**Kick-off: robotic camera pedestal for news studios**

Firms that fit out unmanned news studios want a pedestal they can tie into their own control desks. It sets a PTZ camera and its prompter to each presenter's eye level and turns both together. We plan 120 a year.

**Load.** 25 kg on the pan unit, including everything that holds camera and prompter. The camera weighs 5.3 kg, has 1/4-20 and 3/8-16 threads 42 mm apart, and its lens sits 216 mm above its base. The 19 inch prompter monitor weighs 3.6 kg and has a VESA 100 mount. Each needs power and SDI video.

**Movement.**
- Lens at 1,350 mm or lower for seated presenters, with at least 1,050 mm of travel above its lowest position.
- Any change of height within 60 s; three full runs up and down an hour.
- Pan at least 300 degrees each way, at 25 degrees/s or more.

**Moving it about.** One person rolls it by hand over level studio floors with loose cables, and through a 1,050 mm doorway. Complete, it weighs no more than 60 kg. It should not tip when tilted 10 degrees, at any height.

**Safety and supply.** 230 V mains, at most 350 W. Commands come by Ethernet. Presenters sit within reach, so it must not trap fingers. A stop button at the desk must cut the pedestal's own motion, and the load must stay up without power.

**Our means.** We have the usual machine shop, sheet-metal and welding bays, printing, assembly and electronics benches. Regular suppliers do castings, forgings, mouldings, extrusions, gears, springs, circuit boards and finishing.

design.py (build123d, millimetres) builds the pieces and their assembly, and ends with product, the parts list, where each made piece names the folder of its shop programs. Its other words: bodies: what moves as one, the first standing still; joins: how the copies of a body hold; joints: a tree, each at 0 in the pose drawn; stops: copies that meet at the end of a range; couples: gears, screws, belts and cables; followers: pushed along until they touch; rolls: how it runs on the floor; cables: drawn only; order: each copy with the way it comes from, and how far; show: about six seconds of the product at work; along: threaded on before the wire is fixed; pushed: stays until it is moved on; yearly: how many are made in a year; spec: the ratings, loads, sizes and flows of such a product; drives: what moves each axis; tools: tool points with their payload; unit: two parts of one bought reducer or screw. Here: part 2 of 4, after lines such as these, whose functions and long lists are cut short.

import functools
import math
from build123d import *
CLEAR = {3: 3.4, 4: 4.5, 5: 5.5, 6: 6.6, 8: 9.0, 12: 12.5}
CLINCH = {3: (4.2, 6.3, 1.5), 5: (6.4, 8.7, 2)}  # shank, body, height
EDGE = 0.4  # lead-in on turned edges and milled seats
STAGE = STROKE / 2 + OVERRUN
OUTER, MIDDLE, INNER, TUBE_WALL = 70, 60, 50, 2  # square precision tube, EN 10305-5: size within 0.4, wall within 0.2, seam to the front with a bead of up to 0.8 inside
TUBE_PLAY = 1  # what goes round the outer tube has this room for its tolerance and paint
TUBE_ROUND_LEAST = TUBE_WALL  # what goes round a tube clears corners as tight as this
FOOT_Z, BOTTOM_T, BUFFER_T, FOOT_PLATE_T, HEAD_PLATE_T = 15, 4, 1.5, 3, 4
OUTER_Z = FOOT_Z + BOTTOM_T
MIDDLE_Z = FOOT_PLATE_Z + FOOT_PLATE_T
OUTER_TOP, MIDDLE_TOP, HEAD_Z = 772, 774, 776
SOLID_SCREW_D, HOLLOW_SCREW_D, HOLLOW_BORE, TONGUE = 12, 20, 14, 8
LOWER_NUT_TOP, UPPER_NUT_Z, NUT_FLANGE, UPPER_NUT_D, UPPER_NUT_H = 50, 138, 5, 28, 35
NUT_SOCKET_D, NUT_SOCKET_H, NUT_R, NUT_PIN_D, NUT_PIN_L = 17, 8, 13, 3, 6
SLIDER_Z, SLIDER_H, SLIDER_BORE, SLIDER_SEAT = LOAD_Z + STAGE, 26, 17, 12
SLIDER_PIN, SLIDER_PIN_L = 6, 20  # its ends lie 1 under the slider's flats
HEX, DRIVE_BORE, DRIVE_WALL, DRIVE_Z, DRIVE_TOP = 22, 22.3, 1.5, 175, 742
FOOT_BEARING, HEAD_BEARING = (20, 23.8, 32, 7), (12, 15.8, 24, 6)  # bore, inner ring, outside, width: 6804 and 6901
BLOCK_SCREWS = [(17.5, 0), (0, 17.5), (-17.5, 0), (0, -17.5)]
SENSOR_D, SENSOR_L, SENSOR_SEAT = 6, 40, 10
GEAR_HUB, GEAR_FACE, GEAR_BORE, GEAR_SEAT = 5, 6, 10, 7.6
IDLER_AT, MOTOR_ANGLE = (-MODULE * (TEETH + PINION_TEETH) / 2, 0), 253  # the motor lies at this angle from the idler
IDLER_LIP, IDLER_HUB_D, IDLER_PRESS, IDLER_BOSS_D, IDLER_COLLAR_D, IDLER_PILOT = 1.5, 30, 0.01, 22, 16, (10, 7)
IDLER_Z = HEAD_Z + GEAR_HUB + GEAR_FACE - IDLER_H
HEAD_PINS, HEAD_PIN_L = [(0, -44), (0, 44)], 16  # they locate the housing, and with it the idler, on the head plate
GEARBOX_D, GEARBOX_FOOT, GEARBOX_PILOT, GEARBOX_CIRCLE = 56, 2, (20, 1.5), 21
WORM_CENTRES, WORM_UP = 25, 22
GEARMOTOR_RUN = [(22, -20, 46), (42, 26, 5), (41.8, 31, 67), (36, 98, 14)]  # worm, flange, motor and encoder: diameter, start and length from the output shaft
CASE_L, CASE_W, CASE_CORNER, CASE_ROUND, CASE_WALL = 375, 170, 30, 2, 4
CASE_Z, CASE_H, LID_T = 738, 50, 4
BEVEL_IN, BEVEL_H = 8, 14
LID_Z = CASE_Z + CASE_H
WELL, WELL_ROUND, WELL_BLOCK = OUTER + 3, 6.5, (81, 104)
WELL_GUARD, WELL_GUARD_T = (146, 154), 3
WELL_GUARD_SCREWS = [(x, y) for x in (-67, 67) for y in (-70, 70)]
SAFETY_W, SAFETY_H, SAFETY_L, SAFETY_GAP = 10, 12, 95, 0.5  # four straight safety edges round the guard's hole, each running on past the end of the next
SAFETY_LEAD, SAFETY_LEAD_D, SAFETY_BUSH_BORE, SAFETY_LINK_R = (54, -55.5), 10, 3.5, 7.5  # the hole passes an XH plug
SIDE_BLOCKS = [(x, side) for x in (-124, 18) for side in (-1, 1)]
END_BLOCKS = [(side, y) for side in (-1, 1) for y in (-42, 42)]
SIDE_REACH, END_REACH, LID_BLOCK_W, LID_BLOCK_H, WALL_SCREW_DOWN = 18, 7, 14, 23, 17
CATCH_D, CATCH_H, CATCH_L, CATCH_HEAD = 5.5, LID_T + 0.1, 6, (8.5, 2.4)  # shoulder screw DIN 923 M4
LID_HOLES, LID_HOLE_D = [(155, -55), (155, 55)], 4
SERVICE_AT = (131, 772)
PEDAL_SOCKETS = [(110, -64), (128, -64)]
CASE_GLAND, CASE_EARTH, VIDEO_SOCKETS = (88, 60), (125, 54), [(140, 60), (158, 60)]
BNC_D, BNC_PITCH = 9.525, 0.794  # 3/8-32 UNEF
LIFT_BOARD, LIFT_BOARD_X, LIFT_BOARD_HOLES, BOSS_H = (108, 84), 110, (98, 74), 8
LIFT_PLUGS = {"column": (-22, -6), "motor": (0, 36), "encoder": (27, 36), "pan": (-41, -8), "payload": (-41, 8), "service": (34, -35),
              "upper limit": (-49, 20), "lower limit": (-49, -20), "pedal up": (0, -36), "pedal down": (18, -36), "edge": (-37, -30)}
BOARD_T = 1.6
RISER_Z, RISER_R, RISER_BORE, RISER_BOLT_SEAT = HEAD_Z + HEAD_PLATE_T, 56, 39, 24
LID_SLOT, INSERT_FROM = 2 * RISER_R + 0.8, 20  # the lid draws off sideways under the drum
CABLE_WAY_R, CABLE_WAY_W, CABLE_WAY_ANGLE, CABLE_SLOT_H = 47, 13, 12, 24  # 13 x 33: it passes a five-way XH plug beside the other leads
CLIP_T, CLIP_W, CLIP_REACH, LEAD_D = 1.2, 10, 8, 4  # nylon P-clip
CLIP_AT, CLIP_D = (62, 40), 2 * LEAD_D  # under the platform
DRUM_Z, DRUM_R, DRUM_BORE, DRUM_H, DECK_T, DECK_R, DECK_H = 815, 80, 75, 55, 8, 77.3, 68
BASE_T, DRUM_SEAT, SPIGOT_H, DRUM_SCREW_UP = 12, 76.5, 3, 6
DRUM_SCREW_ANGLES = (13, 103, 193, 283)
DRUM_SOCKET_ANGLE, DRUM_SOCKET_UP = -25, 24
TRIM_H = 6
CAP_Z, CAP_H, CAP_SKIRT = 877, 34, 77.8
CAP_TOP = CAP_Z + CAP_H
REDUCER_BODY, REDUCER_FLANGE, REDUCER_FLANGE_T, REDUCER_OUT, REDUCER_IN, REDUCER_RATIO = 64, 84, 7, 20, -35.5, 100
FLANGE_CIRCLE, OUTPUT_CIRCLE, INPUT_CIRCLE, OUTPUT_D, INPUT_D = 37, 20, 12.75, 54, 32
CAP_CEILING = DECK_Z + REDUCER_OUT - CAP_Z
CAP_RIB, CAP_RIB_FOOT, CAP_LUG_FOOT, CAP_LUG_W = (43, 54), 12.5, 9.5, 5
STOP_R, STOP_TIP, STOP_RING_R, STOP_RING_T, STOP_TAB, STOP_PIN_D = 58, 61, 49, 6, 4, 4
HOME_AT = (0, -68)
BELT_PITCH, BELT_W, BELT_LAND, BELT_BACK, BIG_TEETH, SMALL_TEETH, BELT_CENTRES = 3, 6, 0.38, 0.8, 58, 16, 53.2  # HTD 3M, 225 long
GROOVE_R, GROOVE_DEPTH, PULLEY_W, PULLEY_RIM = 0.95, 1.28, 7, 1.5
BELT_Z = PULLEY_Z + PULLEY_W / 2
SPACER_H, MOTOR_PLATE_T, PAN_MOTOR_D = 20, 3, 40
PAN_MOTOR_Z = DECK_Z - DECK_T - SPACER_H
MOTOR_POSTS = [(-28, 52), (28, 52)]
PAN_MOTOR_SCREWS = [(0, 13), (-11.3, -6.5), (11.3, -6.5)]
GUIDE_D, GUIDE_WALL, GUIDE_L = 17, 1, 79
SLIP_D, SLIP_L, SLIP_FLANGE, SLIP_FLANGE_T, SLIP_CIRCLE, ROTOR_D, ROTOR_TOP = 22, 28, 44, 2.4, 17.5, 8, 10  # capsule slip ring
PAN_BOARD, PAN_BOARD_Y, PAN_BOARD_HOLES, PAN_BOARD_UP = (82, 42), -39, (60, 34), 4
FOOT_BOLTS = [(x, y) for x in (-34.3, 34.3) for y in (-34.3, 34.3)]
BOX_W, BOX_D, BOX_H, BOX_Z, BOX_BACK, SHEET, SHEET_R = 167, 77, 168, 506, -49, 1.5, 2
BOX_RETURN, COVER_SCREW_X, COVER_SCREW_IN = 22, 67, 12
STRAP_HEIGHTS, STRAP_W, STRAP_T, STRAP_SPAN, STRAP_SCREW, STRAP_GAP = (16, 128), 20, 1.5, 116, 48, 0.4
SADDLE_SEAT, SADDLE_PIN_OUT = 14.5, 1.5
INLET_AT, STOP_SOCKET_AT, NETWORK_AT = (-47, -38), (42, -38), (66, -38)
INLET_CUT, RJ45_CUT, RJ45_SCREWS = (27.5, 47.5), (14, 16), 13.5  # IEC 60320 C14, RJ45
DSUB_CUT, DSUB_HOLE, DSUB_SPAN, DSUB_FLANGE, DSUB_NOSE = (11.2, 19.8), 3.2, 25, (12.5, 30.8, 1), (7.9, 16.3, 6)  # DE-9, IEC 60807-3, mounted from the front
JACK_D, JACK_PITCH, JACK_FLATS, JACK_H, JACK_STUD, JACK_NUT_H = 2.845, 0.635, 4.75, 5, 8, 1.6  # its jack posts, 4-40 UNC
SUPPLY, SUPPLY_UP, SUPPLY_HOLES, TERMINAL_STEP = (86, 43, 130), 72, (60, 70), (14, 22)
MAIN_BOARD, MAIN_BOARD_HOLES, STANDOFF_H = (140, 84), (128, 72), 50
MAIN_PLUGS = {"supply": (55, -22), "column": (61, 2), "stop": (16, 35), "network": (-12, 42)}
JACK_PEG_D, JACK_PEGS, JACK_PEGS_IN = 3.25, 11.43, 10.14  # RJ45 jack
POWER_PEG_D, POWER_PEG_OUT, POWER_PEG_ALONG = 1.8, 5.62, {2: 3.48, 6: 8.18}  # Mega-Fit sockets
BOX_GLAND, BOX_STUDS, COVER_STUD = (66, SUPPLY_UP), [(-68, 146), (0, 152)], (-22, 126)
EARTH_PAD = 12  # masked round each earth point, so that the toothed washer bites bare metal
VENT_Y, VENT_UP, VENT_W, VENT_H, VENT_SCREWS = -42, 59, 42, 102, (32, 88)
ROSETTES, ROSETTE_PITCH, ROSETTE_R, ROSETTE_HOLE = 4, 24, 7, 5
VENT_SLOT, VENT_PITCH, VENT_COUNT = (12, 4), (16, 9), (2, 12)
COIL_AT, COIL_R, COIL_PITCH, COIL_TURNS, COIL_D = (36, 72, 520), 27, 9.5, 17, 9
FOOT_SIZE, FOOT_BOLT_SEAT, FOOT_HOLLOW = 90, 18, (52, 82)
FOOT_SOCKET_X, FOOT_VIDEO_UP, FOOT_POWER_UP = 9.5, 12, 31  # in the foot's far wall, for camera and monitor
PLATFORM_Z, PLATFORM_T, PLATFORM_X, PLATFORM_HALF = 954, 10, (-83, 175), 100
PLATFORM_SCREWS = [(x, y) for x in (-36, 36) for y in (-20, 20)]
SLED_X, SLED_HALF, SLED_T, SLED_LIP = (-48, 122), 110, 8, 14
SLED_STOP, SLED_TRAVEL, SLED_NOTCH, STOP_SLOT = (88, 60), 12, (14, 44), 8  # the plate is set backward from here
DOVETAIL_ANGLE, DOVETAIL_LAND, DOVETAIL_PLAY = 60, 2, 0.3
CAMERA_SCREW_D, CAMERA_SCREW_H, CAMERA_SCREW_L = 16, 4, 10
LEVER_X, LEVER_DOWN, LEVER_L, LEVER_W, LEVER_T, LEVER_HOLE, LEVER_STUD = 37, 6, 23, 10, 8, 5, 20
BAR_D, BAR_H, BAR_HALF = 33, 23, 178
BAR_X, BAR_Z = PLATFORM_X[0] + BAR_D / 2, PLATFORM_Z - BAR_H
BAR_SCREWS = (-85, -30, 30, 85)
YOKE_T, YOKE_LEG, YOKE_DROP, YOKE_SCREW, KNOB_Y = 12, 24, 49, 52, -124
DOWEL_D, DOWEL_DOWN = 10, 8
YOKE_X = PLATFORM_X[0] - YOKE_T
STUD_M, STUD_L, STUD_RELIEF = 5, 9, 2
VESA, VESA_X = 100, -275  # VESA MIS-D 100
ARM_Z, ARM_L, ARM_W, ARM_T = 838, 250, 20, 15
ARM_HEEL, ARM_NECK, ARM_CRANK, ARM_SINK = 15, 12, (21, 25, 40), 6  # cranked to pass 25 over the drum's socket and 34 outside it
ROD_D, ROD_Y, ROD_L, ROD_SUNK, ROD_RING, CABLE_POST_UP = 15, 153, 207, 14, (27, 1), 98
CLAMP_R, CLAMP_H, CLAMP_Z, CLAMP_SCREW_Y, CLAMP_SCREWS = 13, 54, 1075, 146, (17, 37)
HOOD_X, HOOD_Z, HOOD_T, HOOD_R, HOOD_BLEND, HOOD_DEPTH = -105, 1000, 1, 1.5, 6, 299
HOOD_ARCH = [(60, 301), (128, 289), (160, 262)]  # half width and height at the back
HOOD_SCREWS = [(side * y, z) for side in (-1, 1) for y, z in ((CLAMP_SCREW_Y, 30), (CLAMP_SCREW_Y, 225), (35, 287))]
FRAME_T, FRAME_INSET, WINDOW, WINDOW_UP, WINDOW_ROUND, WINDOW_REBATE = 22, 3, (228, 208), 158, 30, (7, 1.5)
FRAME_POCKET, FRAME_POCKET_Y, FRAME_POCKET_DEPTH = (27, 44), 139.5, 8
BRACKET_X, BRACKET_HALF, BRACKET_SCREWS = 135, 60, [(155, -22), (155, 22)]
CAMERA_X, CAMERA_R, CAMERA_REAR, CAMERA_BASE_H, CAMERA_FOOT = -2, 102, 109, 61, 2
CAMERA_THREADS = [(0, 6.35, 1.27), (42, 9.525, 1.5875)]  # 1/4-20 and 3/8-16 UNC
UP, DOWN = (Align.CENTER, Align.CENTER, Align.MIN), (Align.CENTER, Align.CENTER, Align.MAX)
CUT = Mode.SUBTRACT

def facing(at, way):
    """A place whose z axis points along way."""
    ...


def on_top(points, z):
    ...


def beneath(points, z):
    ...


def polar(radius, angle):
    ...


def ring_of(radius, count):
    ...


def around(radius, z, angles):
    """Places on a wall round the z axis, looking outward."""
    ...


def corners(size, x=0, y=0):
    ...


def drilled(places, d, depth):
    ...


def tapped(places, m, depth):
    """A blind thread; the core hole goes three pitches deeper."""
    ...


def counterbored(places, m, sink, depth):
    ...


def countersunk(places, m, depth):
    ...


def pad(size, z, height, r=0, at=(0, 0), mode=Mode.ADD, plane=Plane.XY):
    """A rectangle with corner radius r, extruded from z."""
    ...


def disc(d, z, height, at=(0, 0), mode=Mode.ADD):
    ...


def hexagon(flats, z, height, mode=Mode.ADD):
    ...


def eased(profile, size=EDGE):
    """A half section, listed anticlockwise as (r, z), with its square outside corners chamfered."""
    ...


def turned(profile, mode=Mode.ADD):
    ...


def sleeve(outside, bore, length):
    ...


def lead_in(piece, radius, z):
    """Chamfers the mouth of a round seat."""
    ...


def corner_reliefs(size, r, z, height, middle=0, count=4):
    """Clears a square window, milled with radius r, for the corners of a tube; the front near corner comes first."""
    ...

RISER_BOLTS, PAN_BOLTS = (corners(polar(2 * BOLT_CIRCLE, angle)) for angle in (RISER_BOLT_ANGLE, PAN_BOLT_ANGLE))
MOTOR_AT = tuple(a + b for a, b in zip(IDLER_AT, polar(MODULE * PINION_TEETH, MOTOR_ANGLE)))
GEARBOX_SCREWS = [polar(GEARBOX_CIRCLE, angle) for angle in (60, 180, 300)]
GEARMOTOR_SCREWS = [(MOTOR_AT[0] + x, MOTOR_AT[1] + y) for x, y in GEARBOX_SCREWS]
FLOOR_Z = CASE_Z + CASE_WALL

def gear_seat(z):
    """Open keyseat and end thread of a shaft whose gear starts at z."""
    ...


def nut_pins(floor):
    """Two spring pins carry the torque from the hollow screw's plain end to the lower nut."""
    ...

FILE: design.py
def make_solid_screw():
    stop = LOWER_NUT_TOP + STAGE - OUTER_Z
    with BuildPart() as screw:
        disc(SOLID_SCREW_D, 0, stop)
        disc(HOLLOW_BORE - 0.5, stop, 4)
        with BuildSketch():
            Circle(SOLID_SCREW_D / 2)
            Rectangle(SOLID_SCREW_D, TONGUE, mode=Mode.INTERSECT)
        extrude(amount=0.3 - BOTTOM_T)
        drilled(beneath([(0, 0)], 0.3 - BOTTOM_T), 5, 14)
    return screw.part


def make_lower_nut():
    bore, seat, width, top = SOLID_SCREW_D / 2 + 0.05, FOOT_BEARING[0] / 2, FOOT_BEARING[3], LOWER_NUT_TOP - MIDDLE_Z
    with BuildPart() as nut:
        turned([(bore, -2.8), (seat, -2.8), (seat, -1.3), (seat - 0.5, -1.3), (seat - 0.5, 0), (seat, 0), (seat, width), (11.5, width), (11.5, width + 6), (NUT_R, width + 6),
                (NUT_R, top + NUT_SOCKET_H), (NUT_SOCKET_D / 2, top + NUT_SOCKET_H), (NUT_SOCKET_D / 2, top), (bore, top)])
        drilled(nut_pins(top), NUT_PIN_D, NUT_PIN_L)
    return nut.part


def make_hollow_screw():
    length = SLIDER_Z - LOWER_NUT_TOP
    with BuildPart() as screw:
        disc(NUT_SOCKET_D - 0.04, 0, NUT_SOCKET_H)
        disc(HOLLOW_SCREW_D, NUT_SOCKET_H, length - NUT_SOCKET_H)
        disc(SLIDER_BORE - 0.04, length, SLIDER_SEAT)
        disc(HOLLOW_BORE, 0, length + SLIDER_SEAT, mode=CUT)
        drilled(around(HEX / 2, length + SLIDER_PIN, [0]), 4, HEX)
        drilled(nut_pins(0), NUT_PIN_D, NUT_R)
    return screw.part


def make_upper_nut():
    with BuildPart() as nut:
        disc(42, 0, NUT_FLANGE)
        disc(UPPER_NUT_D, 0, UPPER_NUT_H)
        disc(HOLLOW_SCREW_D + 0.1, 0, UPPER_NUT_H, mode=CUT)
        drilled(beneath(BLOCK_SCREWS, 0), CLEAR[3], NUT_FLANGE)
    return nut.part


def make_inner_ring(size):
    with BuildPart() as ring:
        turned(sleeve(size[1], size[0], size[3]))
    return ring.part


def make_outer_ring(size):
    with BuildPart() as ring:
        turned(eased(sleeve(size[2], size[1] + 0.1, size[3]), 0.3))
        for z in (0, size[3] - 0.4):  # the seals lie below the faces
            disc(size[2] - 3.4, z, 0.4, mode=CUT)
    return ring.part


def make_circlip():
    with BuildPart() as clip:
        with BuildSketch():
            with Locations((0, 0.5)):
                Circle(11.6)
            with Locations((0, -9.5)):
                RectangleRounded(11.6, 6.4, 1.5)
            Circle(FOOT_BEARING[0] / 2 - 0.5, mode=CUT)
            Rectangle(3.6, 14, align=(Align.CENTER, Align.MAX), mode=CUT)
            with Locations((-3.8, -10.9), (3.8, -10.9)):
                Circle(1, mode=CUT)
        extrude(amount=1.2)
    return clip.part


def make_gearmotor_case():
    """The worm wheel lies in the upper part of the gearbox, and the wrap spring on its hub below."""
    top, (pilot, sunk) = HEAD_Z - FLOOR_Z, GEARBOX_PILOT
    with BuildPart() as case:
        disc(GEARBOX_D, GEARBOX_FOOT, top - GEARBOX_FOOT)
        chamfer(case.edges().filter_by(GeomType.CIRCLE), 1)
        disc(pilot - 0.05, -sunk, sunk + GEARBOX_FOOT)
        for point in GEARBOX_SCREWS:
            disc(10, 0, GEARBOX_FOOT, point)
        with Locations(Pos(-WORM_CENTRES, 0, WORM_UP) * Rot(-90, 0, 0)):
            for d, start, length in GEARMOTOR_RUN:
                with Locations((0, 0, start)):
                    Cylinder(d / 2, length, align=UP)
        drilled([Pos(0, 0, top)], 17, 1)
        drilled([Pos(0, 0, top)], 14.1, 24)
        drilled(beneath(GEARBOX_SCREWS, 0), 4, 10)
    return case.part


def make_gearmotor_shaft():
    with BuildPart() as shaft:
        disc(14, -23.9, 23.9)
        disc(GEAR_BORE - 0.02, 0, GEAR_SEAT - 0.2)
        gear_seat(0)
    return shaft.part


def make_magnetic_switch():
    with BuildPart() as switch:
        turned(eased([(0, 0), (SENSOR_D / 2, 0), (SENSOR_D / 2, SENSOR_L), (0, SENSOR_L)]))
    return switch.part


# ---- Flat housing

SIDE_BLOCK_PLACES = [Pos(x, side * (CASE_W / 2 - CASE_WALL), LID_Z) * Rot(0, 0, -90 * side) for x, side in SIDE_BLOCKS]
END_BLOCK_PLACES = [Pos(side * (CASE_L / 2 - CASE_WALL), y, LID_Z) * Rot(0, 0, 90 + 90 * side) for side, y in END_BLOCKS]
WALL_SCREWS = [place * facing((-CASE_WALL, 0, -WALL_SCREW_DOWN), (-1, 0, 0)) for place in SIDE_BLOCK_PLACES + END_BLOCK_PLACES]
LID_SCREWS = [place * Pos(reach, 0, LID_T) for places, reach in ((SIDE_BLOCK_PLACES, SIDE_REACH), (END_BLOCK_PLACES, END_REACH)) for place in places]
SERVICE_PLACE = Plane((SERVICE_AT[0], CASE_WALL - CASE_W / 2, SERVICE_AT[1]), x_dir=(0, 0, 1), z_dir=(0, -1, 0)).location
LID_CATCH = LID_SCREWS.pop(SIDE_BLOCKS.index((18, -1)))  # this one lies under the drum: it stays in, and the lid slides out from under its head
SOCKET_SCREW_POINTS, JACK_POINTS = ([(0, -y), (0, y)] for y in (RJ45_SCREWS, DSUB_SPAN / 2))
LIFT_BOARD_SCREWS = corners(LIFT_BOARD_HOLES, LIFT_BOARD_X)


def case_outline(inset, z, r):
    x, y, cut = CASE_L / 2 - inset, CASE_W / 2 - inset, CASE_CORNER - inset * (2 - math.sqrt(2))
    with BuildSketch(Plane.XY.offset(z)) as outline:
        Rectangle(2 * x, 2 * y)
        chamfer(outline.vertices(), cut)
        if r:
            fillet(outline.vertices(), r)
    return outline.sketch


def make_flat_housing():
    down = Pos(0, 0, -CASE_Z)
    with BuildPart() as case:
        extrude(case_outline(0, 0, 0), amount=CASE_H)
        chamfer(case.edges().group_by(Axis.Z)[0], BEVEL_IN, BEVEL_H, reference=case.faces().sort_by(Axis.Z)[0])
        extrude(case_outline(0, 0, CASE_ROUND), amount=CASE_H, mode=Mode.INTERSECT)
        extrude(case_outline(CASE_WALL, BEVEL_H + 2, 11), amount=CASE_H, mode=CUT)
        extrude(case_outline(CASE_WALL + BEVEL_IN, CASE_WALL, 11), amount=CASE_H, mode=CUT)
        with BuildSketch() as block:  # the head plate and the idler stand on this
            RectangleRounded(*WELL_BLOCK, 6)
            with Locations((IDLER_AT[0] / 2, 0)):
                SlotCenterToCenter(-IDLER_AT[0], IDLER_BOSS_D)
            fillet([v for v in block.vertices() if math.dist((v.X, abs(v.Y)), (-WELL_BLOCK[0] / 2, IDLER_BOSS_D / 2)) < 1e-6], 6.5)
        extrude(block.sketch, amount=HEAD_Z - CASE_Z)
        disc(IDLER_COLLAR_D, 0, IDLER_Z - CASE_Z, IDLER_AT)
        pad((WELL, WELL), 0, CASE_H, WELL_ROUND, mode=CUT)
        corner_reliefs(WELL, WELL_ROUND, 0, CASE_H)
        for point in LIFT_BOARD_SCREWS:
            disc(7, CASE_WALL, BOSS_H, point)
        disc(EARTH_PAD, CASE_WALL, BOSS_H, CASE_EARTH)
        tapped(on_top(LIFT_BOARD_SCREWS, CASE_WALL + BOSS_H), 3, 7.5)
        tapped(on_top(RISER_BOLTS, HEAD_Z - CASE_Z), 6, 14)
        drilled(on_top(HEAD_PINS, HEAD_Z - CASE_Z), 4, HEAD_PIN_L - 3)
        drilled(on_top([IDLER_AT], IDLER_Z - CASE_Z), IDLER_PILOT[0], IDLER_PILOT[1] + 0.5)
        tapped(on_top([IDLER_AT], IDLER_Z - CASE_Z - IDLER_PILOT[1] - 0.5), 5, 12)
        drilled(on_top([MOTOR_AT], CASE_WALL), GEARBOX_PILOT[0], GEARBOX_PILOT[1] + 0.3)
        countersunk(beneath(GEARMOTOR_SCREWS, 0), 4, CASE_WALL)
        drilled(beneath(WELL_GUARD_SCREWS, 0), 4, CASE_WALL)
        drilled(beneath([SAFETY_LEAD], 0), SAFETY_LEAD_D, CASE_WALL)
        drilled(beneath(VIDEO_SOCKETS, 0), BNC_D, CASE_WALL)
        drilled(beneath(PEDAL_SOCKETS, 0), 8, CASE_WALL)  # M8 x 1
        drilled(beneath([CASE_GLAND], 0), 16, CASE_WALL)  # M16 x 1.5
        tapped(on_top([CASE_EARTH], CASE_WALL + BOSS_H), 4, 8)
        drilled([down * place for place in WALL_SCREWS], CLEAR[4], CASE_WALL)
        pad(DSUB_CUT, 0, CASE_WALL, 2.5, mode=CUT, plane=Plane(down * SERVICE_PLACE))
        drilled([down * SERVICE_PLACE * place for place in on_top(JACK_POINTS, CASE_WALL)], DSUB_HOLE, CASE_WALL)
    return case.part


def make_lid():
    with BuildPart() as lid:
        extrude(case_outline(0, 0, CASE_ROUND), amount=LID_T)
        disc(LID_SLOT, 0, LID_T, mode=CUT)
        pad((LID_SLOT, CASE_W), 0, LID_T, at=(0, CASE_W / 2), mode=CUT)
        with BuildSketch():
            with Locations((LID_CATCH.position.X, LID_CATCH.position.Y / 2)):
                SlotCenterToCenter(-LID_CATCH.position.Y, CATCH_D + 0.4, rotation=90)
        extrude(amount=LID_T, mode=CUT)
        drilled([Pos(0, 0, -LID_Z) * place for place in LID_SCREWS], CLEAR[4], LID_T)
        drilled(on_top(LID_HOLES, LID_T), LID_HOLE_D, LID_T)
    return lid.part


def make_lid_insert():
    with BuildPart() as insert:
        pad((LID_SLOT - 0.6, CASE_W / 2 - INSERT_FROM), 0, LID_T, at=(0, (CASE_W / 2 + INSERT_FROM) / 2))
        disc(LID_SLOT, 0, LID_T, mode=CUT)
        drilled([Pos(0, 0, -LID_Z) * place for place in LID_SCREWS], CLEAR[4], LID_T)
    return insert.part


def lid_block(reach):
    length = reach + 7
    with BuildPart() as block:
        pad((length, LID_BLOCK_W), -LID_BLOCK_H, LID_BLOCK_H, 1.5, (length / 2, 0))
        tapped([Pos(reach, 0, 0)], 4, 9.5)
        drilled([facing((0, 0, -WALL_SCREW_DOWN), (-1, 0, 0))], 4, length)
    return block.part


def make_side_block():
    return lid_block(SIDE_REACH)


def make_end_block():
    return lid_block(END_REACH)


def make_well_guard():
    with BuildPart() as guard:
        pad(WELL_GUARD, 0, WELL_GUARD_T, 3)
        pad((OUTER + 2, OUTER + 2), 0, WELL_GUARD_T, TUBE_ROUND_LEAST, mode=CUT)
        drilled(beneath(WELL_GUARD_SCREWS, 0), CLEAR[4], WELL_GUARD_T)
        drilled(beneath(GEARMOTOR_SCREWS, 0), 10, WELL_GUARD_T)  # the lift motor's screws pass through these
        drilled(beneath([SAFETY_LEAD], 0), SAFETY_LEAD_D + 1, WELL_GUARD_T)
    return guard.part


def make_safety_edge():
    """Meets whatever lies on a tube's mouth before the guard does. It trips within 3 and gives 4 more; from full speed the lift stops in 2, and backs off."""
    with BuildPart() as edge:
        pad((SAFETY_W, SAFETY_L), -SAFETY_H, SAFETY_H, at=(SAFETY_W / 2, SAFETY_L / 2))
        fillet(edge.edges().group_by(Axis.Z)[0].filter_by(Axis.Y), 4)
    return edge.part


def make_lid_catch():
    with BuildPart() as screw:
        disc(4, -CATCH_L, CATCH_L)
        disc(CATCH_D, 0, CATCH_H)
        disc(CATCH_HEAD[0], CATCH_H, CATCH_HEAD[1])
        chamfer(screw.edges().group_by(Axis.Z)[-1], 0.6)
        pad((CATCH_HEAD[0], 1), CATCH_H + CATCH_HEAD[1] / 2, CATCH_HEAD[1], mode=CUT)
    return screw.part


RISER_H = DRUM_Z - RISER_Z
RISER = eased(sleeve(2 * RISER_R, 2 * RISER_BORE, RISER_H))


def cable_way():
    with BuildSketch() as slot:
        with BuildLine():
            arc = CenterArc((0, 0), CABLE_WAY_R, -CABLE_WAY_ANGLE, 2 * CABLE_WAY_ANGLE)
        SlotArc(arc, CABLE_WAY_W)
    return slot.sketch


def make_riser():
    with BuildPart() as riser:
        turned(RISER)
        pad((RISER_R, 62), 0, LID_Z - RISER_Z, at=(-RISER_R / 2 - 5, 0), mode=CUT)  # the gears mesh through this
        counterbored(on_top(RISER_BOLTS, RISER_H), 6, RISER_H - RISER_BOLT_SEAT, RISER_H)
        tapped(on_top(PAN_BOLTS, RISER_H), 6, 13)
        extrude(cable_way(), amount=RISER_H, dir=(0, 0, 1), mode=CUT)
        with BuildSketch(Plane.XY.offset(RISER_H)):  # from the slip ring to the cable way
            Rectangle(CABLE_WAY_R, CABLE_WAY_W, align=(Align.MIN, Align.CENTER))
        extrude(amount=-CABLE_SLOT_H, mode=CUT)
    return riser.part


def circuit_board(size, holes, pegs=()):
    with BuildPart() as board:
        pad(size, 0, BOARD_T, 2)
        drilled(on_top(corners(holes), BOARD_T), 3.2, BOARD_T)
        for peg, d in pegs:
            drilled(on_top([peg], BOARD_T), d, BOARD_T)
    return board.part


def power_peg(at, ways, across, along):
    """The polarising peg of a power socket; across and along say to which sides it lies."""
    return (at[0] + across * POWER_PEG_OUT, at[1] + along * POWER_PEG_ALONG[ways]), POWER_PEG_D


def make_lift_driver():
    return circuit_board(LIFT_BOARD, LIFT_BOARD_HOLES, [power_peg(LIFT_PLUGS["column"], 6, 1, 1)])


def make_pan_driver():
    return circuit_board(PAN_BOARD, PAN_BOARD_HOLES)


def make_controller():
    x, y = MAIN_PLUGS["network"]
    jack = [((x + side * JACK_PEGS / 2, y - JACK_PEGS_IN), JACK_PEG_D) for side in (-1, 1)]
    return circuit_board(MAIN_BOARD, MAIN_BOARD_HOLES, jack + [power_peg(MAIN_PLUGS["supply"], 2, 1, -1), power_peg(MAIN_PLUGS["column"], 6, -1, 1)])


# ---- Pan unit

PAN_BOARD_SCREWS = corners(PAN_BOARD_HOLES, 0, PAN_BOARD_Y)
SLIP_SCREWS = [polar(SLIP_CIRCLE, angle) for angle in (90, 210, 330)]
PAN_BASE = eased([(SLIP_D / 2 + 0.1, -SPIGOT_H), (RISER_BORE - 0.05, -SPIGOT_H), (RISER_BORE - 0.05, 0), (DRUM_SEAT - 0.05, 0), (DRUM_SEAT - 0.05, BASE_T), (SLIP_D / 2 + 0.1, BASE_T)])
DRUM = eased([(DRUM_SEAT, 0), (DRUM_R, 0), (DRUM_R, DRUM_H), (DECK_R, DRUM_H), (DECK_R, DECK_H), (REDUCER_BODY / 2 + 0.01, DECK_H), (REDUCER_BODY / 2 + 0.01, DECK_H - DECK_T),
              (DRUM_BORE, DECK_H - DECK_T), (DRUM_BORE, BASE_T), (DRUM_SEAT, BASE_T)])
TRIM_RING = eased(sleeve(2 * DRUM_R + 1, 2 * DECK_R + 0.1, TRIM_H))
PAN_CAP = eased([(CAP_SKIRT, 0), (DRUM_R, 0), (DRUM_R, CAP_H - 2), (DRUM_R - 2, CAP_H), (GUIDE_D / 2 + 0.05, CAP_H), (GUIDE_D / 2 + 0.05, CAP_CEILING + 1.5), (13.5, CAP_CEILING + 1.5), (13.5, CAP_CEILING),
                 (OUTPUT_D / 2 + 0.02, CAP_CEILING), (OUTPUT_D / 2 + 0.02, CAP_CEILING - 0.7), (CAP_RIB[0], CAP_CEILING - 0.7), (CAP_RIB[0], CAP_RIB_FOOT), (CAP_RIB[1] - 1, CAP_RIB_FOOT),
                 (CAP_RIB[1] - 1, CAP_LUG_FOOT), (CAP_SKIRT, CAP_LUG_FOOT)])


def pitch_radius(teeth):
    return teeth * BELT_PITCH / 2 / math.pi


BIG_R = pitch_radius(BIG_TEETH) - BELT_LAND
BIG_PULLEY = [(9.5, 0), (BIG_R, 0), (BIG_R, PULLEY_W), (19, PULLEY_W), (19, PULLEY_W + PULLEY_RIM), (INPUT_D / 2 + 0.01, PULLEY_W + PULLEY_RIM), (INPUT_D / 2 + 0.01, PULLEY_W), (9.5, PULLEY_W)]


def make_pan_base():
    with BuildPart() as base:
        turned(PAN_BASE)
        counterbored(on_top(PAN_BOLTS, BASE_T), 6, 7, BASE_T)
        extrude(cable_way(), amount=BASE_T, dir=(0, 0, 1), mode=CUT)
        tapped(on_top(PAN_BOARD_SCREWS, BASE_T), 3, 7.5)
        tapped(around(DRUM_SEAT, DRUM_SCREW_UP, DRUM_SCREW_ANGLES), 4, 9)
        tapped(on_top(SLIP_SCREWS, BASE_T), 3, 7.5)
    return base.part


def make_drum():
    with BuildPart() as drum:
        turned(DRUM)
        drilled(on_top(ring_of(FLANGE_CIRCLE, 12), DECK_H), 3, DECK_T)
        drilled(on_top(MOTOR_POSTS, DECK_H), 4, DECK_T)
        drilled(on_top([(STOP_R, 0)], DECK_H), STOP_PIN_D - 0.02, DECK_T)
        drilled(on_top([HOME_AT], DECK_H), SENSOR_D + 0.1, DECK_T)
        drilled(around(DRUM_R, DRUM_SCREW_UP, DRUM_SCREW_ANGLES), CLEAR[4], 8)
        drilled(around(DRUM_R, DRUM_SOCKET_UP, [DRUM_SOCKET_ANGLE]), 12, 8)  # M12 x 1
    return drum.part


def make_trim_ring():
    with BuildPart() as ring:
        turned(TRIM_RING)
    return ring.part


def make_pan_cap():
    with BuildPart() as cap:
        turned(PAN_CAP)
        with BuildSketch(Plane.XY.offset(CAP_RIB_FOOT)) as moat:
            Circle(CAP_SKIRT - 0.3)
            Circle(CAP_RIB[1], mode=CUT)
            with Locations((STOP_TIP / 2, 0)):
                Rectangle(STOP_TIP, CAP_LUG_W, mode=CUT)
            fillet([v for v in moat.vertices() if abs(abs(v.Y) - CAP_LUG_W / 2) < 1e-6 and v.X < CAP_RIB[1]], 5.5)
        extrude(amount=CAP_CEILING - CAP_RIB_FOOT, mode=CUT)
        with BuildSketch(Plane.XY.offset(CAP_LUG_FOOT)):
            Circle(CAP_SKIRT - 0.3)
            with Locations(((CAP_RIB[1] + STOP_TIP) / 2, 0)):
                Rectangle(STOP_TIP - CAP_RIB[1], CAP_LUG_W, mode=CUT)  # the lug that drives the stop ring
        extrude(amount=CAP_RIB_FOOT - CAP_LUG_FOOT, mode=CUT)
        counterbored(on_top(ring_of(OUTPUT_CIRCLE, 12), CAP_H), 3, 4, CAP_H - CAP_CEILING)
        tapped(on_top(FOOT_BOLTS, CAP_H), 6, 14)
        drilled(beneath([HOME_AT], CAP_CEILING), 6.1, 3)
    return cap.part


def make_stop_ring():
    with BuildPart() as ring:
        with BuildSketch():
            Circle(STOP_RING_R)
            with Locations((-STOP_TIP / 2, 0)):
                Rectangle(STOP_TIP, STOP_TAB)
            Circle(REDUCER_FLANGE / 2 + 0.3, mode=CUT)
        extrude(amount=STOP_RING_T)
    return ring.part

def belt_grooves(teeth, z, height):
    r = pitch_radius(teeth) - BELT_LAND
    with BuildSketch(Plane.XY.offset(z)) as grooves:
        with PolarLocations(r - GROOVE_DEPTH + GROOVE_R + 1, teeth):
            SlotCenterToCenter(2, 2 * GROOVE_R)
    extrude(grooves.sketch, amount=height, mode=CUT)


def make_big_pulley():
    with BuildPart() as pulley:
        turned(BIG_PULLEY)
        belt_grooves(BIG_TEETH, 0, PULLEY_W)
        drilled(beneath(ring_of(INPUT_CIRCLE, 6), 0), CLEAR[3], PULLEY_W)
    return pulley.part


def make_motor_plate():
    with BuildPart() as plate:
        with BuildSketch() as outline:
            Polygon((-36, -15), (36, -15), (36, 7), (12, 18), (-12, 18), (-36, 7), align=None)
            fillet(outline.vertices(), 4)
            Circle(5.1, mode=CUT)
            with Locations(*[(x, y - BELT_CENTRES) for x, y in MOTOR_POSTS]):  # slots to tension the belt
                SlotCenterToCenter(3, CLEAR[4], rotation=90, mode=CUT)
        extrude(amount=MOTOR_PLATE_T)
        drilled(beneath(PAN_MOTOR_SCREWS, 0), CLEAR[3], MOTOR_PLATE_T)
    return plate.part


def make_cable_guide():
    with BuildPart() as tube:
        turned(sleeve(GUIDE_D, GUIDE_D - 2 * GUIDE_WALL, GUIDE_L))
    return tube.part


def make_slip_ring():
    with BuildPart() as ring:
        turned(eased([(0, -SLIP_L), (SLIP_D / 2, -SLIP_L), (SLIP_D / 2, 0), (SLIP_FLANGE / 2, 0), (SLIP_FLANGE / 2, SLIP_FLANGE_T), (0, SLIP_FLANGE_T)]))
        disc(ROTOR_D + 0.1, 4 - SLIP_L, 2 * SLIP_L, mode=CUT)
        drilled(on_top(SLIP_SCREWS, SLIP_FLANGE_T), CLEAR[3], SLIP_FLANGE_T)
    return ring.part


def make_slip_ring_rotor():
    with BuildPart() as rotor:
        turned(eased([(0, 4.1 - SLIP_L), (ROTOR_D / 2, 4.1 - SLIP_L), (ROTOR_D / 2, ROTOR_TOP), (0, ROTOR_TOP)]))
    return rotor.part


def make_reducer_housing():
    with BuildPart() as case:
        turned(eased([(12.45, -28.5), (REDUCER_BODY / 2, -28.5), (REDUCER_BODY / 2, 0), (REDUCER_FLANGE / 2, 0), (REDUCER_FLANGE / 2, REDUCER_FLANGE_T), (REDUCER_BODY / 2, REDUCER_FLANGE_T),
                      (REDUCER_BODY / 2, REDUCER_OUT - 1), (OUTPUT_D / 2 + 0.45, REDUCER_OUT - 1), (OUTPUT_D / 2 + 0.45, 2), (12.45, 2)]))
        drilled(on_top(ring_of(FLANGE_CIRCLE, 12), REDUCER_FLANGE_T), 3.5, REDUCER_FLANGE_T)
    return case.part


def make_reducer_output():
    with BuildPart() as output:
        turned(eased([(12.45, 2.3), (OUTPUT_D / 2, 2.3), (OUTPUT_D / 2, REDUCER_OUT), (12.45, REDUCER_OUT)], 0.3))
        drilled(on_top(ring_of(OUTPUT_CIRCLE, 12), REDUCER_OUT), 3, 4.5)
    return output.part


def make_reducer_input():
    with BuildPart() as shaft:
        turned(eased([(9.5, REDUCER_IN), (INPUT_D / 2, REDUCER_IN), (INPUT_D / 2, -28.9), (12, -28.9), (12, REDUCER_OUT + 1), (9.5, REDUCER_OUT + 1)], 0.3))
        drilled(beneath(ring_of(INPUT_CIRCLE, 6), REDUCER_IN), 3, 4.5)
    return shaft.part


def make_pan_motor_case():
    with BuildPart() as case:
        turned(eased([(2.55, -2), (5, -2), (5, 0), (PAN_MOTOR_D / 2, 0), (PAN_MOTOR_D / 2, 14), (16, 14), (16, 19), (0, 19), (0, 16), (2.55, 16)]))
        drilled(beneath(PAN_MOTOR_SCREWS, 0), 3, 5)
    return case.part


SMALL_HUB, SMALL_FLANGE, SMALL_FACE = 7, 1.2, 7.3
PULLEY_HUB_Z = BELT_Z - SMALL_FACE / 2 - SMALL_FLANGE - SMALL_HUB


def make_pan_motor_shaft():
    foot = PULLEY_HUB_Z - PAN_MOTOR_Z
    with BuildPart() as shaft:
        disc(5, foot, 15.9 - foot)
        pad((2, 5), foot, 8, at=(3, 0), mode=CUT)
    return shaft.part


def make_small_pulley():
    r, low, high = pitch_radius(SMALL_TEETH) - BELT_LAND, SMALL_HUB + SMALL_FLANGE, SMALL_HUB + SMALL_FLANGE + SMALL_FACE
    with BuildPart() as pulley:
        turned([(2.5, 0), (6, 0), (6, SMALL_HUB), (9, SMALL_HUB), (9, low), (r, low), (r, high), (9, high), (9, high + SMALL_FLANGE), (2.5, high + SMALL_FLANGE)])
        belt_grooves(SMALL_TEETH, low, SMALL_FACE)
        drilled(around(6, SMALL_HUB / 2, (0, 90)), 3, 5)
    return pulley.part


def make_belt():
    with BuildPart() as belt:
        for offset, mode in ((BELT_BACK, Mode.ADD), (-BELT_LAND, CUT)):
            big, small = pitch_radius(BIG_TEETH) + offset, pitch_radius(SMALL_TEETH) + offset
            lean = math.degrees(math.asin((big - small) / BELT_CENTRES))
            a, b = polar(big, lean), polar(small, lean)
            with BuildSketch():
                with BuildLine():
                    low = ThreePointArc((-a[0], a[1]), (0, -big), a)
                    high = ThreePointArc((b[0], b[1] + BELT_CENTRES), (0, BELT_CENTRES + small), (-b[0], b[1] + BELT_CENTRES))
                    Line(low @ 1, high @ 0)
                    Line(high @ 1, low @ 0)
                make_face()
            extrude(amount=BELT_W / 2, both=True, mode=mode)
    return belt.part


# ---- Control box: the origin is the middle of the back's lower edge

BOX = Pos(0, BOX_BACK, BOX_Z)
CHASSIS_W = BOX_W - 2 * SHEET - 2 * SHEET_R


def on_back(points, y, way):
    return [facing((x, y, z), (0, way, 0)) for x, z in points]


COVER_POINTS = [(x, z) for x in (-COVER_SCREW_X, COVER_SCREW_X) for z in (COVER_SCREW_IN, BOX_H - COVER_SCREW_IN)]
STRAP_POINTS = [(x, z) for z in STRAP_HEIGHTS for x in (-STRAP_SCREW, STRAP_SCREW)]
SUPPLY_POINTS = corners(SUPPLY_HOLES, 0, SUPPLY_UP)
STANDOFF_POINTS = corners(MAIN_BOARD_HOLES, 0, SUPPLY_UP)
BOX_SOCKET_SCREWS = [(NETWORK_AT[0] + x, NETWORK_AT[1] + y) for x, y in SOCKET_SCREW_POINTS]
VENT_PLACE = Plane((-BOX_W / 2, VENT_Y, VENT_UP), x_dir=(0, -1, 0), z_dir=(-1, 0, 0)).location
VENT_POINTS = corners(VENT_SCREWS)
COVER_EARTH = Plane((BOX_W / 2 - SHEET, *COVER_STUD), x_dir=(0, 0, 1), z_dir=(-1, 0, 0)).location


def make_box_chassis():
    depth = BOX_D - SHEET
    with BuildPart() as chassis:
        with BuildSketch(Plane.YZ):
            with Locations((-depth / 2, BOX_H / 2)):
                RectangleRounded(depth, BOX_H, SHEET_R + SHEET)
                RectangleRounded(depth - 2 * SHEET, BOX_H - 2 * SHEET, SHEET_R, mode=CUT)
            with Locations((-depth, BOX_H / 2)):
                Rectangle(4 * SHEET, BOX_H - 2 * BOX_RETURN, mode=CUT)
        extrude(amount=CHASSIS_W / 2, both=True)
        for size, at in ((INLET_CUT, INLET_AT), (DSUB_CUT, STOP_SOCKET_AT), (RJ45_CUT, NETWORK_AT)):
            pad(size, BOX_H - SHEET, SHEET, 1.5, at, CUT)
        with BuildSketch(Plane.XY.offset(BOX_H)):  # for the jack posts
            with Locations(STOP_SOCKET_AT):
                SlotCenterToCenter(DSUB_SPAN, DSUB_HOLE, rotation=90)
        extrude(amount=-SHEET, mode=CUT)
        drilled(on_top(BOX_SOCKET_SCREWS, BOX_H), CLEAR[3], SHEET)
        drilled(on_back(COVER_POINTS, -depth, -1), CLINCH[3][0], SHEET)
        drilled(on_back(STRAP_POINTS, 0, 1), CLINCH[5][0], SHEET)
        drilled(on_back(SUPPLY_POINTS + STANDOFF_POINTS, 0, 1), CLEAR[3], SHEET)
        drilled(on_back([BOX_GLAND], 0, 1), 16.3, SHEET)
        drilled(on_back(BOX_STUDS, 0, 1), 4, SHEET)
    return chassis.part


def vent_slots(plane, depth):
    with BuildSketch(plane) as slots:
        with GridLocations(*VENT_PITCH, *VENT_COUNT):
            SlotOverall(*VENT_SLOT)
    extrude(slots.sketch, amount=depth, dir=plane.z_dir, mode=CUT)


def make_box_cover():
    with BuildPart() as cover:
        with BuildSketch():
            RectangleRounded(BOX_W, 2 * BOX_D, SHEET_R + SHEET)
            RectangleRounded(BOX_W - 2 * SHEET, 2 * (BOX_D - SHEET), SHEET_R, mode=CUT)
            Rectangle(BOX_W, BOX_D, align=(Align.CENTER, Align.MIN), mode=CUT)
        extrude(amount=BOX_H)
        pad((VENT_W - 21, VENT_H - 8), -SHEET, SHEET, 2, mode=CUT, plane=Plane(VENT_PLACE))
        vent_slots(Plane(VENT_PLACE).offset(-BOX_W), SHEET)  # the warm air leaves here
        drilled([VENT_PLACE * place for place in on_top(VENT_POINTS, 0)], CLINCH[3][0], SHEET)
        drilled(on_back(COVER_POINTS, -BOX_D, -1), CLEAR[3], SHEET)
        drilled([COVER_EARTH], 4, SHEET)
    return cover.part


def make_vent_panel():
    with BuildPart() as panel:
        pad((VENT_W, VENT_H), 0, SHEET, 2)
        with BuildSketch():
            with GridLocations(0, ROSETTE_PITCH, 1, ROSETTES):
                with Locations((0, 0), *ring_of(ROSETTE_R, 6)):
                    Circle(ROSETTE_HOLE / 2)
        extrude(amount=SHEET, mode=CUT)
        drilled(on_top(VENT_POINTS, SHEET), CLEAR[3], SHEET)
    return panel.part


SADDLE_T = -BOX_BACK - OUTER / 2 + SADDLE_SEAT
STRAP_Y = BOX_BACK + SADDLE_T + STRAP_GAP


def make_saddle():
    with BuildPart() as saddle:
        pad((STRAP_SPAN, STRAP_W), 0, SADDLE_T, 2)
        pad((OUTER + TUBE_PLAY, STRAP_W), SADDLE_T - SADDLE_SEAT, SADDLE_SEAT, mode=CUT)
        drilled(on_top([(-STRAP_SCREW, 0), (STRAP_SCREW, 0)], SADDLE_T), CLEAR[5], SADDLE_T)
        drilled([Pos(0, 0, SADDLE_T)], 3.98, SADDLE_T)
    return saddle.part


def make_strap():
    half = (OUTER + TUBE_PLAY) / 2
    with BuildPart() as strap:
        with BuildSketch() as section:
            inner = [(STRAP_SPAN / 2, STRAP_Y), (half, STRAP_Y), (half, OUTER / 2)]
            outer = [(half + STRAP_T, OUTER / 2 + STRAP_T), (half + STRAP_T, STRAP_Y + STRAP_T), (STRAP_SPAN / 2, STRAP_Y + STRAP_T)]
            Polygon(*inner, *[(-x, y) for x, y in inner[::-1] + outer[::-1]], *outer, align=None)
            for points, r in (((inner[2], outer[1]), SHEET_R), ((inner[1], outer[0]), SHEET_R + STRAP_T)):
                fillet([v for v in section.vertices() if any(math.dist((abs(v.X), v.Y), p) < 1e-6 for p in points)], r)
        extrude(amount=STRAP_W / 2, both=True)
        drilled(on_back([(-STRAP_SCREW, 0), (STRAP_SCREW, 0)], STRAP_Y + STRAP_T, 1), CLEAR[5], STRAP_T)
    return strap.part


def make_supply():
    (width, depth, height), (step, floor) = SUPPLY, TERMINAL_STEP
    with BuildPart() as supply:
        pad((width, height), 0, depth, 1.5)
        for end in (1, -1):  # mains terminals above, 24 V below
            pad((width, step), floor, depth, at=(0, end * (height - step) / 2), mode=CUT)
        with Locations((0, 0, depth)):
            with GridLocations(0, 8, 1, 11):
                Box(width - 16, 3, 2, mode=CUT)
        drilled(beneath(corners(SUPPLY_HOLES), 0), 3, 6)
    return supply.part


def make_mains_inlet():
    with BuildPart() as inlet:
        pad((31, 51.5), 0, 3, 2)
        pad((INLET_CUT[0] - 0.2, INLET_CUT[1] - 0.2), -24, 24, 2)
        for side in (-1, 1):
            with BuildSketch(Plane.XZ):  # catches
                x = side * (INLET_CUT[0] / 2 - 0.1)
                Polygon((x, -SHEET), (x + side * 0.6, -SHEET), (x, -8), align=None)
            extrude(amount=6, both=True)
        pad((24, 16), -13, 16, 3, (0, -13.5), CUT)
        for x, y in ((-7, -15.5), (0, -11.5), (7, -15.5)):
            pad((2, 4), -13, 12, at=(x, y))
            pad((0.8, 4.8), -32, 8, at=(x, y))
        pad((22, 7), 2, 1, 1, (0, 0.3), CUT)  # fuse drawer
        pad((20, 13), 3, 3, 1.5, (0, 14))  # rocker
    return inlet.part


def make_dsub_socket():
    (thick, wide, nose), flange = DSUB_NOSE, DSUB_FLANGE[2]
    with BuildPart() as socket:
        pad(DSUB_FLANGE[:2], 0, flange, 1)
        pad((DSUB_CUT[0] - 0.4, DSUB_CUT[1] - 0.5), -8, 8, 2.5)
        with BuildSketch(Plane.XY.offset(flange)) as shell:
            Trapezoid(wide + 0.9, thick, 80, rotation=90)
            fillet(shell.vertices(), 2.5)
            for x, count in ((1.42, 5), (-1.42, 4)):
                with Locations((x, 0)):
                    with GridLocations(0, 2.77, 1, count):
                        Circle(0.55, mode=CUT)
        extrude(amount=nose)
        drilled(on_top(JACK_POINTS, flange), 3.1, flange)
    return socket.part


def make_jack_post():
    with BuildPart() as post:
        hexagon(JACK_FLATS, 0, JACK_H)
        disc(JACK_D, -JACK_STUD, JACK_STUD)
        drilled([Pos(0, 0, JACK_H)], JACK_D, JACK_H - 1)
    return post.part


def make_network_socket():
    with BuildPart() as socket:
        pad((RJ45_CUT[0] + 3, 2 * RJ45_SCREWS + 7), -5, 5, 2)
        pad((RJ45_CUT[0] - 0.4, RJ45_CUT[1] - 0.4), -16, 19, 2.5)
        pad((9, 12), -3, 6, 1, mode=CUT)
        drilled(on_top(SOCKET_SCREW_POINTS, 0), 3, 5)
    return socket.part


def make_video_socket():
    with BuildPart() as socket:
        disc(BNC_D, -9, 9)
        hexagon(12, 0, 2.5)
        disc(9.6, 2.5, 11)
        with Locations(Pos(0, 0, 9.5) * Rot(90, 0, 0)):  # bayonet pins
            Cylinder(1, 11)
        disc(8.3, 5, 9, mode=CUT)
    return socket.part


def make_round_socket(d):
    with BuildPart() as socket:
        disc(d, -9, 9)
        hexagon(d + 2, 0, 2.5)
        disc(d, 2.5, d / 2)
        disc(d - 2.5, 2, d, mode=CUT)
    return socket.part


def make_gland():
    with BuildPart() as gland:
        disc(16, -8, 8)
        hexagon(19, 0, 3.5)
        turned([(0, 3.5), (7.6, 3.5), (7.6, 5.5), (10.6, 5.5), (10.6, 19), (10, 20.1), (7.6, 25), (0, 25)])
        disc(COIL_D + 0.4, -8, 33, mode=CUT)
    return gland.part


# ---- Platform and prompter

FOOT_H = PLATFORM_Z - CAP_TOP
FOOT_VIDEO, FOOT_POWER = ([facing((x, FOOT_SIZE / 2, z), (0, 1, 0)) for x in (FOOT_SOCKET_X, -FOOT_SOCKET_X)] for z in (FOOT_VIDEO_UP, FOOT_POWER_UP))
BAR_POINTS = [(BAR_X, y) for y in BAR_SCREWS]
ARM_SIDES, ARM_TOP = (-VESA / 2, VESA / 2), BAR_Z - YOKE_DROP - ARM_Z


def dovetail(down):
    """Half the width of the platform's flanks, this far under its top."""
    return PLATFORM_HALF - (down - DOVETAIL_LAND) / math.tan(math.radians(DOVETAIL_ANGLE))


def make_platform_foot():
    with BuildPart() as foot:
        pad((FOOT_SIZE, FOOT_SIZE), 0, FOOT_H, 8)
        pad(FOOT_HOLLOW, 0, FOOT_H, 8.5, mode=CUT)  # the slip ring's leads are plugged in here
        drilled(FOOT_VIDEO, BNC_D, FOOT_SIZE / 2)
        drilled(FOOT_POWER, 8, FOOT_SIZE / 2)  # M8 x 1
        counterbored(on_top(FOOT_BOLTS, FOOT_H), 6, FOOT_H - FOOT_BOLT_SEAT, FOOT_H)
        tapped(on_top(PLATFORM_SCREWS, FOOT_H), 6, 12)
    return foot.part


def make_platform():
    front, back = PLATFORM_X
    with BuildPart() as platform:
        with BuildSketch():
            with Locations(((front + back) / 2, 0)):
                RectangleRounded(back - front, 2 * PLATFORM_HALF, 8)
            with Locations((10, -69), (10, 69)):  # lightening windows
                RectangleRounded(104, 36, 10, mode=CUT)
            with Locations((108, 0)):  # cable window
                RectangleRounded(50, 70, 10, mode=CUT)
            with Locations((SLED_STOP[0] + SLED_TRAVEL / 2, SLED_STOP[1])):  # the stop screw's head runs in this
                SlotCenterToCenter(SLED_TRAVEL, STOP_SLOT, mode=CUT)
        extrude(amount=PLATFORM_T)
        with BuildSketch(Plane.YZ):
            half = [(dovetail(PLATFORM_T), 0), (dovetail(0), PLATFORM_T)]
            Polygon(*half, *[(-y, z) for y, z in half[::-1]], align=None)
        extrude(amount=back, both=True, mode=Mode.INTERSECT)
        countersunk(on_top(PLATFORM_SCREWS + BAR_POINTS + BRACKET_SCREWS, PLATFORM_T), 6, PLATFORM_T)
        drilled(beneath([(CLIP_AT[0] + CLIP_D / 2 + CLIP_REACH, CLIP_AT[1])], 0), 4, PLATFORM_T)
    return platform.part


def make_camera_plate():
    """Its far lip hooks under the platform's flank; the lever's stud bears under the near one and draws the plate down."""
    front, back = SLED_X
    with BuildPart() as plate:
        pad((back - front, 2 * SLED_HALF), -SLED_LIP, SLED_LIP + SLED_T, 6, ((front + back) / 2, 0))
        with BuildSketch(Plane.YZ):
            half = [(dovetail(PLATFORM_T), -SLED_LIP), (dovetail(PLATFORM_T), -PLATFORM_T), (dovetail(0), 0)]
            Polygon(*half, *[(-y - DOVETAIL_PLAY, z) for y, z in half[::-1]], align=None)
        extrude(amount=back, both=True, mode=CUT)
        pad((2 * SLED_NOTCH[0], SLED_NOTCH[1]), 0, SLED_T, 11, (back, 0), CUT)  # for the camera's leads
        for x, d, _ in CAMERA_THREADS:
            drilled(beneath([(CAMERA_X + x, 0)], 0), round(d + 0.5, 1), SLED_T)
            drilled(beneath([(CAMERA_X + x, 0)], 0), CAMERA_SCREW_D + 1, CAMERA_SCREW_H + 0.2)
        drilled(on_top([SLED_STOP], SLED_T), 4, SLED_T)
        drilled([facing((LEVER_X, -SLED_HALF, -LEVER_DOWN), (0, -1, 0))], LEVER_HOLE, SLED_LIP + 2)
    return plate.part


def make_lock_lever():
    with BuildPart() as lever:
        with BuildSketch():
            with Locations((0, (LEVER_W - LEVER_L) / 2)):
                RectangleRounded(LEVER_W, LEVER_L, 3)
        extrude(amount=LEVER_T)
        drilled([Pos(0, 0, LEVER_T)], LEVER_HOLE, LEVER_T)
    return lever.part


def stud_profile(head, height):
    """A turned head on a stud with a thread relief."""
    crest, root = STUD_M / 2, STUD_M / 2 - 0.6
    return [(0, -STUD_L), (root, -STUD_L), (crest, 0.6 - STUD_L), (crest, -STUD_RELIEF), (root, -STUD_RELIEF), (root, 0), (head / 2 - EDGE, 0), (head / 2, EDGE), (head / 2, height - 1), (head / 2 - 1, height), (0, height)]


ACCESSORY_KNOB, CABLE_POST = stud_profile(16, 10), stud_profile(10, 30)


def make_accessory_knob():
    with BuildPart() as knob:
        turned(ACCESSORY_KNOB)
    return knob.part


def make_cable_post():
    with BuildPart() as post:
        turned(CABLE_POST)
    return post.part


def make_cross_bar():
    with BuildPart() as bar:
        pad((BAR_D, 2 * BAR_HALF), 0, BAR_H, 3)
        rods = [(0, -ROD_Y), (0, ROD_Y)]
        drilled(on_top(rods, BAR_H), ROD_D + 0.05, ROD_SUNK)
        drilled(on_top(rods, BAR_H), *ROD_RING)
        lead_in(bar, ROD_D / 2 + 0.025, BAR_H - ROD_RING[1])
        countersunk(beneath(rods, 0), 6, BAR_H)
        tapped(on_top([(0, y) for y in BAR_SCREWS], BAR_H), 6, 12)
        drilled([facing((BAR_D / 2, y, BAR_H / 2), (1, 0, 0)) for y in (-YOKE_SCREW, YOKE_SCREW)], CLEAR[6], BAR_D)
    return bar.part


def make_yoke():
    inner, outer = (VESA - YOKE_LEG) / 2, (VESA + YOKE_LEG) / 2
    with BuildPart() as yoke:
        with BuildSketch(Plane.YZ) as outline:
            half = [(inner, 0), (inner, -YOKE_DROP), (outer, -YOKE_DROP), (outer, 0), (BAR_HALF, 0), (BAR_HALF, BAR_H)]
            Polygon(*half, *[(-y, z) for y, z in half[::-1]], align=None)
            for y, r in ((outer, 32), (inner, 18)):
                fillet([v for v in outline.vertices() if abs(abs(v.X) - y) < 1e-6 and abs(v.Y) < 1e-6], r)
        extrude(amount=YOKE_T)
        drilled([facing((YOKE_T, y, BAR_H / 2), (1, 0, 0)) for y in (-YOKE_SCREW, YOKE_SCREW)], 6, YOKE_T)
        drilled([facing((YOKE_T, y, -DOWEL_DOWN), (1, 0, 0)) for y in ARM_SIDES], DOWEL_D + 0.1, YOKE_T)
        drilled(beneath([(YOKE_T / 2, y) for y in ARM_SIDES], -YOKE_DROP), CLEAR[6], YOKE_DROP - DOWEL_DOWN)
        tapped([Pos(YOKE_T / 2, KNOB_Y, BAR_H)], 5, 11)
    return yoke.part


def make_monitor_arm():
    drop, brow, foot = ARM_CRANK
    with BuildPart() as arm:
        with BuildSketch(Plane.XZ) as outline:
            Polygon((-drop, 0), (-drop, ARM_TOP - ARM_NECK), (ARM_HEEL, ARM_TOP - ARM_NECK), (ARM_HEEL, ARM_TOP), (-brow, ARM_TOP), (-foot, ARM_T), (-ARM_L, ARM_T), (-ARM_L, 0), align=None)
            fillet(outline.vertices().filter_by_position(Axis.X, -foot, -drop), 7)
        extrude(amount=ARM_W / 2, both=True)
        counterbored(beneath([(YOKE_T / 2, 0)], ARM_TOP - ARM_NECK), 6, ARM_SINK, ARM_NECK)
        drilled(beneath([(VESA_X - YOKE_X + side * VESA / 2, 0) for side in (-1, 1)], 0), CLEAR[4], ARM_T)
    return arm.part


def make_cross_dowel():
    with BuildPart() as dowel:
        with Locations(Rot(0, 90, 0)):
            Cylinder(DOWEL_D / 2, YOKE_T)
        chamfer(dowel.edges().filter_by(GeomType.CIRCLE), EDGE)
        disc(6, -DOWEL_D / 2, DOWEL_D, mode=CUT)
        pad((3, 1.2), -DOWEL_D / 2, DOWEL_D, at=(-YOKE_T / 2, 0), mode=CUT)
    return dowel.part


HOOD_ROD = eased([(0, 0), (ROD_D / 2, 0), (ROD_D / 2, ROD_L), (0, ROD_L)], 0.8)


def make_hood_rod():
    with BuildPart() as rod:
        turned(HOOD_ROD)
        tapped(beneath([(0, 0)], 0), 6, 13)
        drilled(around(ROD_D / 2, CABLE_POST_UP, [0]), 5, ROD_D)
    return rod.part


def make_rod_clamp():
    reach = BAR_X - HOOD_X
    with BuildPart() as clamp:
        with BuildSketch():
            Circle(CLAMP_R)
            Rectangle(reach, 2 * CLAMP_R, align=(Align.MAX, Align.CENTER))
            Circle(ROD_D / 2 + 0.025, mode=CUT)
        extrude(amount=CLAMP_H / 2, both=True)
        for z in (-CLAMP_H / 2, CLAMP_H / 2):
            lead_in(clamp, ROD_D / 2 + 0.025, z)
        tapped([facing((-reach, CLAMP_SCREW_Y - ROD_Y, z - CLAMP_H / 2), (-1, 0, 0)) for z in CLAMP_SCREWS], 5, 12)
        drilled([facing((CLAMP_R, 0, z - CLAMP_H / 2), (1, 0, 0)) for z in CLAMP_SCREWS], 5, CLAMP_R)
    return clamp.part


CLAMP_POINTS = [(side * CLAMP_SCREW_Y, CLAMP_Z - HOOD_Z + z) for side in (-1, 1) for z in CLAMP_SCREWS]


def across(points, x, way):
    return [facing((x, y, z), (way, 0, 0)) for y, z in points]


def make_hood_frame():
    half = [(y - FRAME_INSET * k / 2, z - FRAME_INSET) for k, (y, z) in enumerate(HOOD_ARCH)] + [(HOOD_ARCH[-1][0] - FRAME_INSET, 0)]
    with BuildPart() as frame:
        with BuildSketch(Plane.YZ) as outline:
            Polygon(*half[::-1], *[(-y, z) for y, z in half], align=None)
            fillet(outline.vertices(), 8)
            with Locations((0, WINDOW_UP)):
                RectangleRounded(*WINDOW, WINDOW_ROUND, mode=CUT)
        extrude(amount=-FRAME_T)
        pad([size + 2 * WINDOW_REBATE[0] for size in WINDOW], -FRAME_T, WINDOW_REBATE[1], WINDOW_ROUND + WINDOW_REBATE[0], (0, WINDOW_UP), CUT, Plane.YZ)
        for side in (-1, 1):
            pad(FRAME_POCKET, -FRAME_T, FRAME_POCKET_DEPTH, 4.5, (side * FRAME_POCKET_Y, CLAMP_Z - HOOD_Z + CLAMP_H / 2), CUT, Plane.YZ)
        drilled(across(CLAMP_POINTS, 0, 1), CLEAR[5], FRAME_T)
        tapped(across(HOOD_SCREWS, 0, 1), 4, 13)
    return frame.part


def trimmed(outline, start, inward, setback):
    """What is left of a flat panel when a strip is taken off one edge for a bend."""
    out = []
    for a, b in zip(outline, outline[1:] + outline[:1]):
        u, v = (a - start).dot(inward) - setback, (b - start).dot(inward) - setback
        out += [a] * (u >= 0) + ([a + (b - a) * (u / (u - v))] if u * v < 0 else [])
    return out


def folded(panels, seams, inside, t):
    """Sheet of thickness t from flat panels on its outside, joined by bends. A seam names two panels, two points on their common edge, and the inner radius."""
    middles = {name: sum(points, Vector()) / len(points) for name, points in panels.items()}
    normals = {name: (p[1] - p[0]).cross(p[2] - p[1]).normalized() for name, p in panels.items()}
    normals = {name: n if n.dot(middles[name] - inside) > 0 else -n for name, n in normals.items()}
    flats, bends = dict(panels), []
    for a, b, start, end, r in seams:
        along, angle = (end - start).normalized(), normals[a].get_angle(normals[b])
        setback = (r + t) * math.tan(math.radians(angle / 2))
        inward = {k: normals[k].cross(along) * math.copysign(1, normals[k].cross(along).dot(middles[k] - start)) for k in (a, b)}
        for k in (a, b):
            flats[k] = trimmed(flats[k], start, inward[k], setback)
        bends.append((a, b, start, along, angle, r, setback, inward))
    for name, points in flats.items():
        extrude(Face(Wire.make_polygon(points)), amount=t, dir=-normals[name])
    for a, b, start, along, angle, r, setback, inward in bends:
        spans = [sorted((p - start).dot(along) for p in flats[k] if abs((p - start).dot(inward[k]) - setback) < 1e-6) for k in (a, b)]
        ends = [start + inward[a] * setback + along * s for s in (max(s[0] for s in spans), min(s[-1] for s in spans))]
        section = Face(Wire.make_polygon(ends + [p - normals[a] * t for p in ends[::-1]]))
        revolve(section, Axis(ends[0] - normals[a] * (r + t), normals[a].cross(normals[b])), angle)
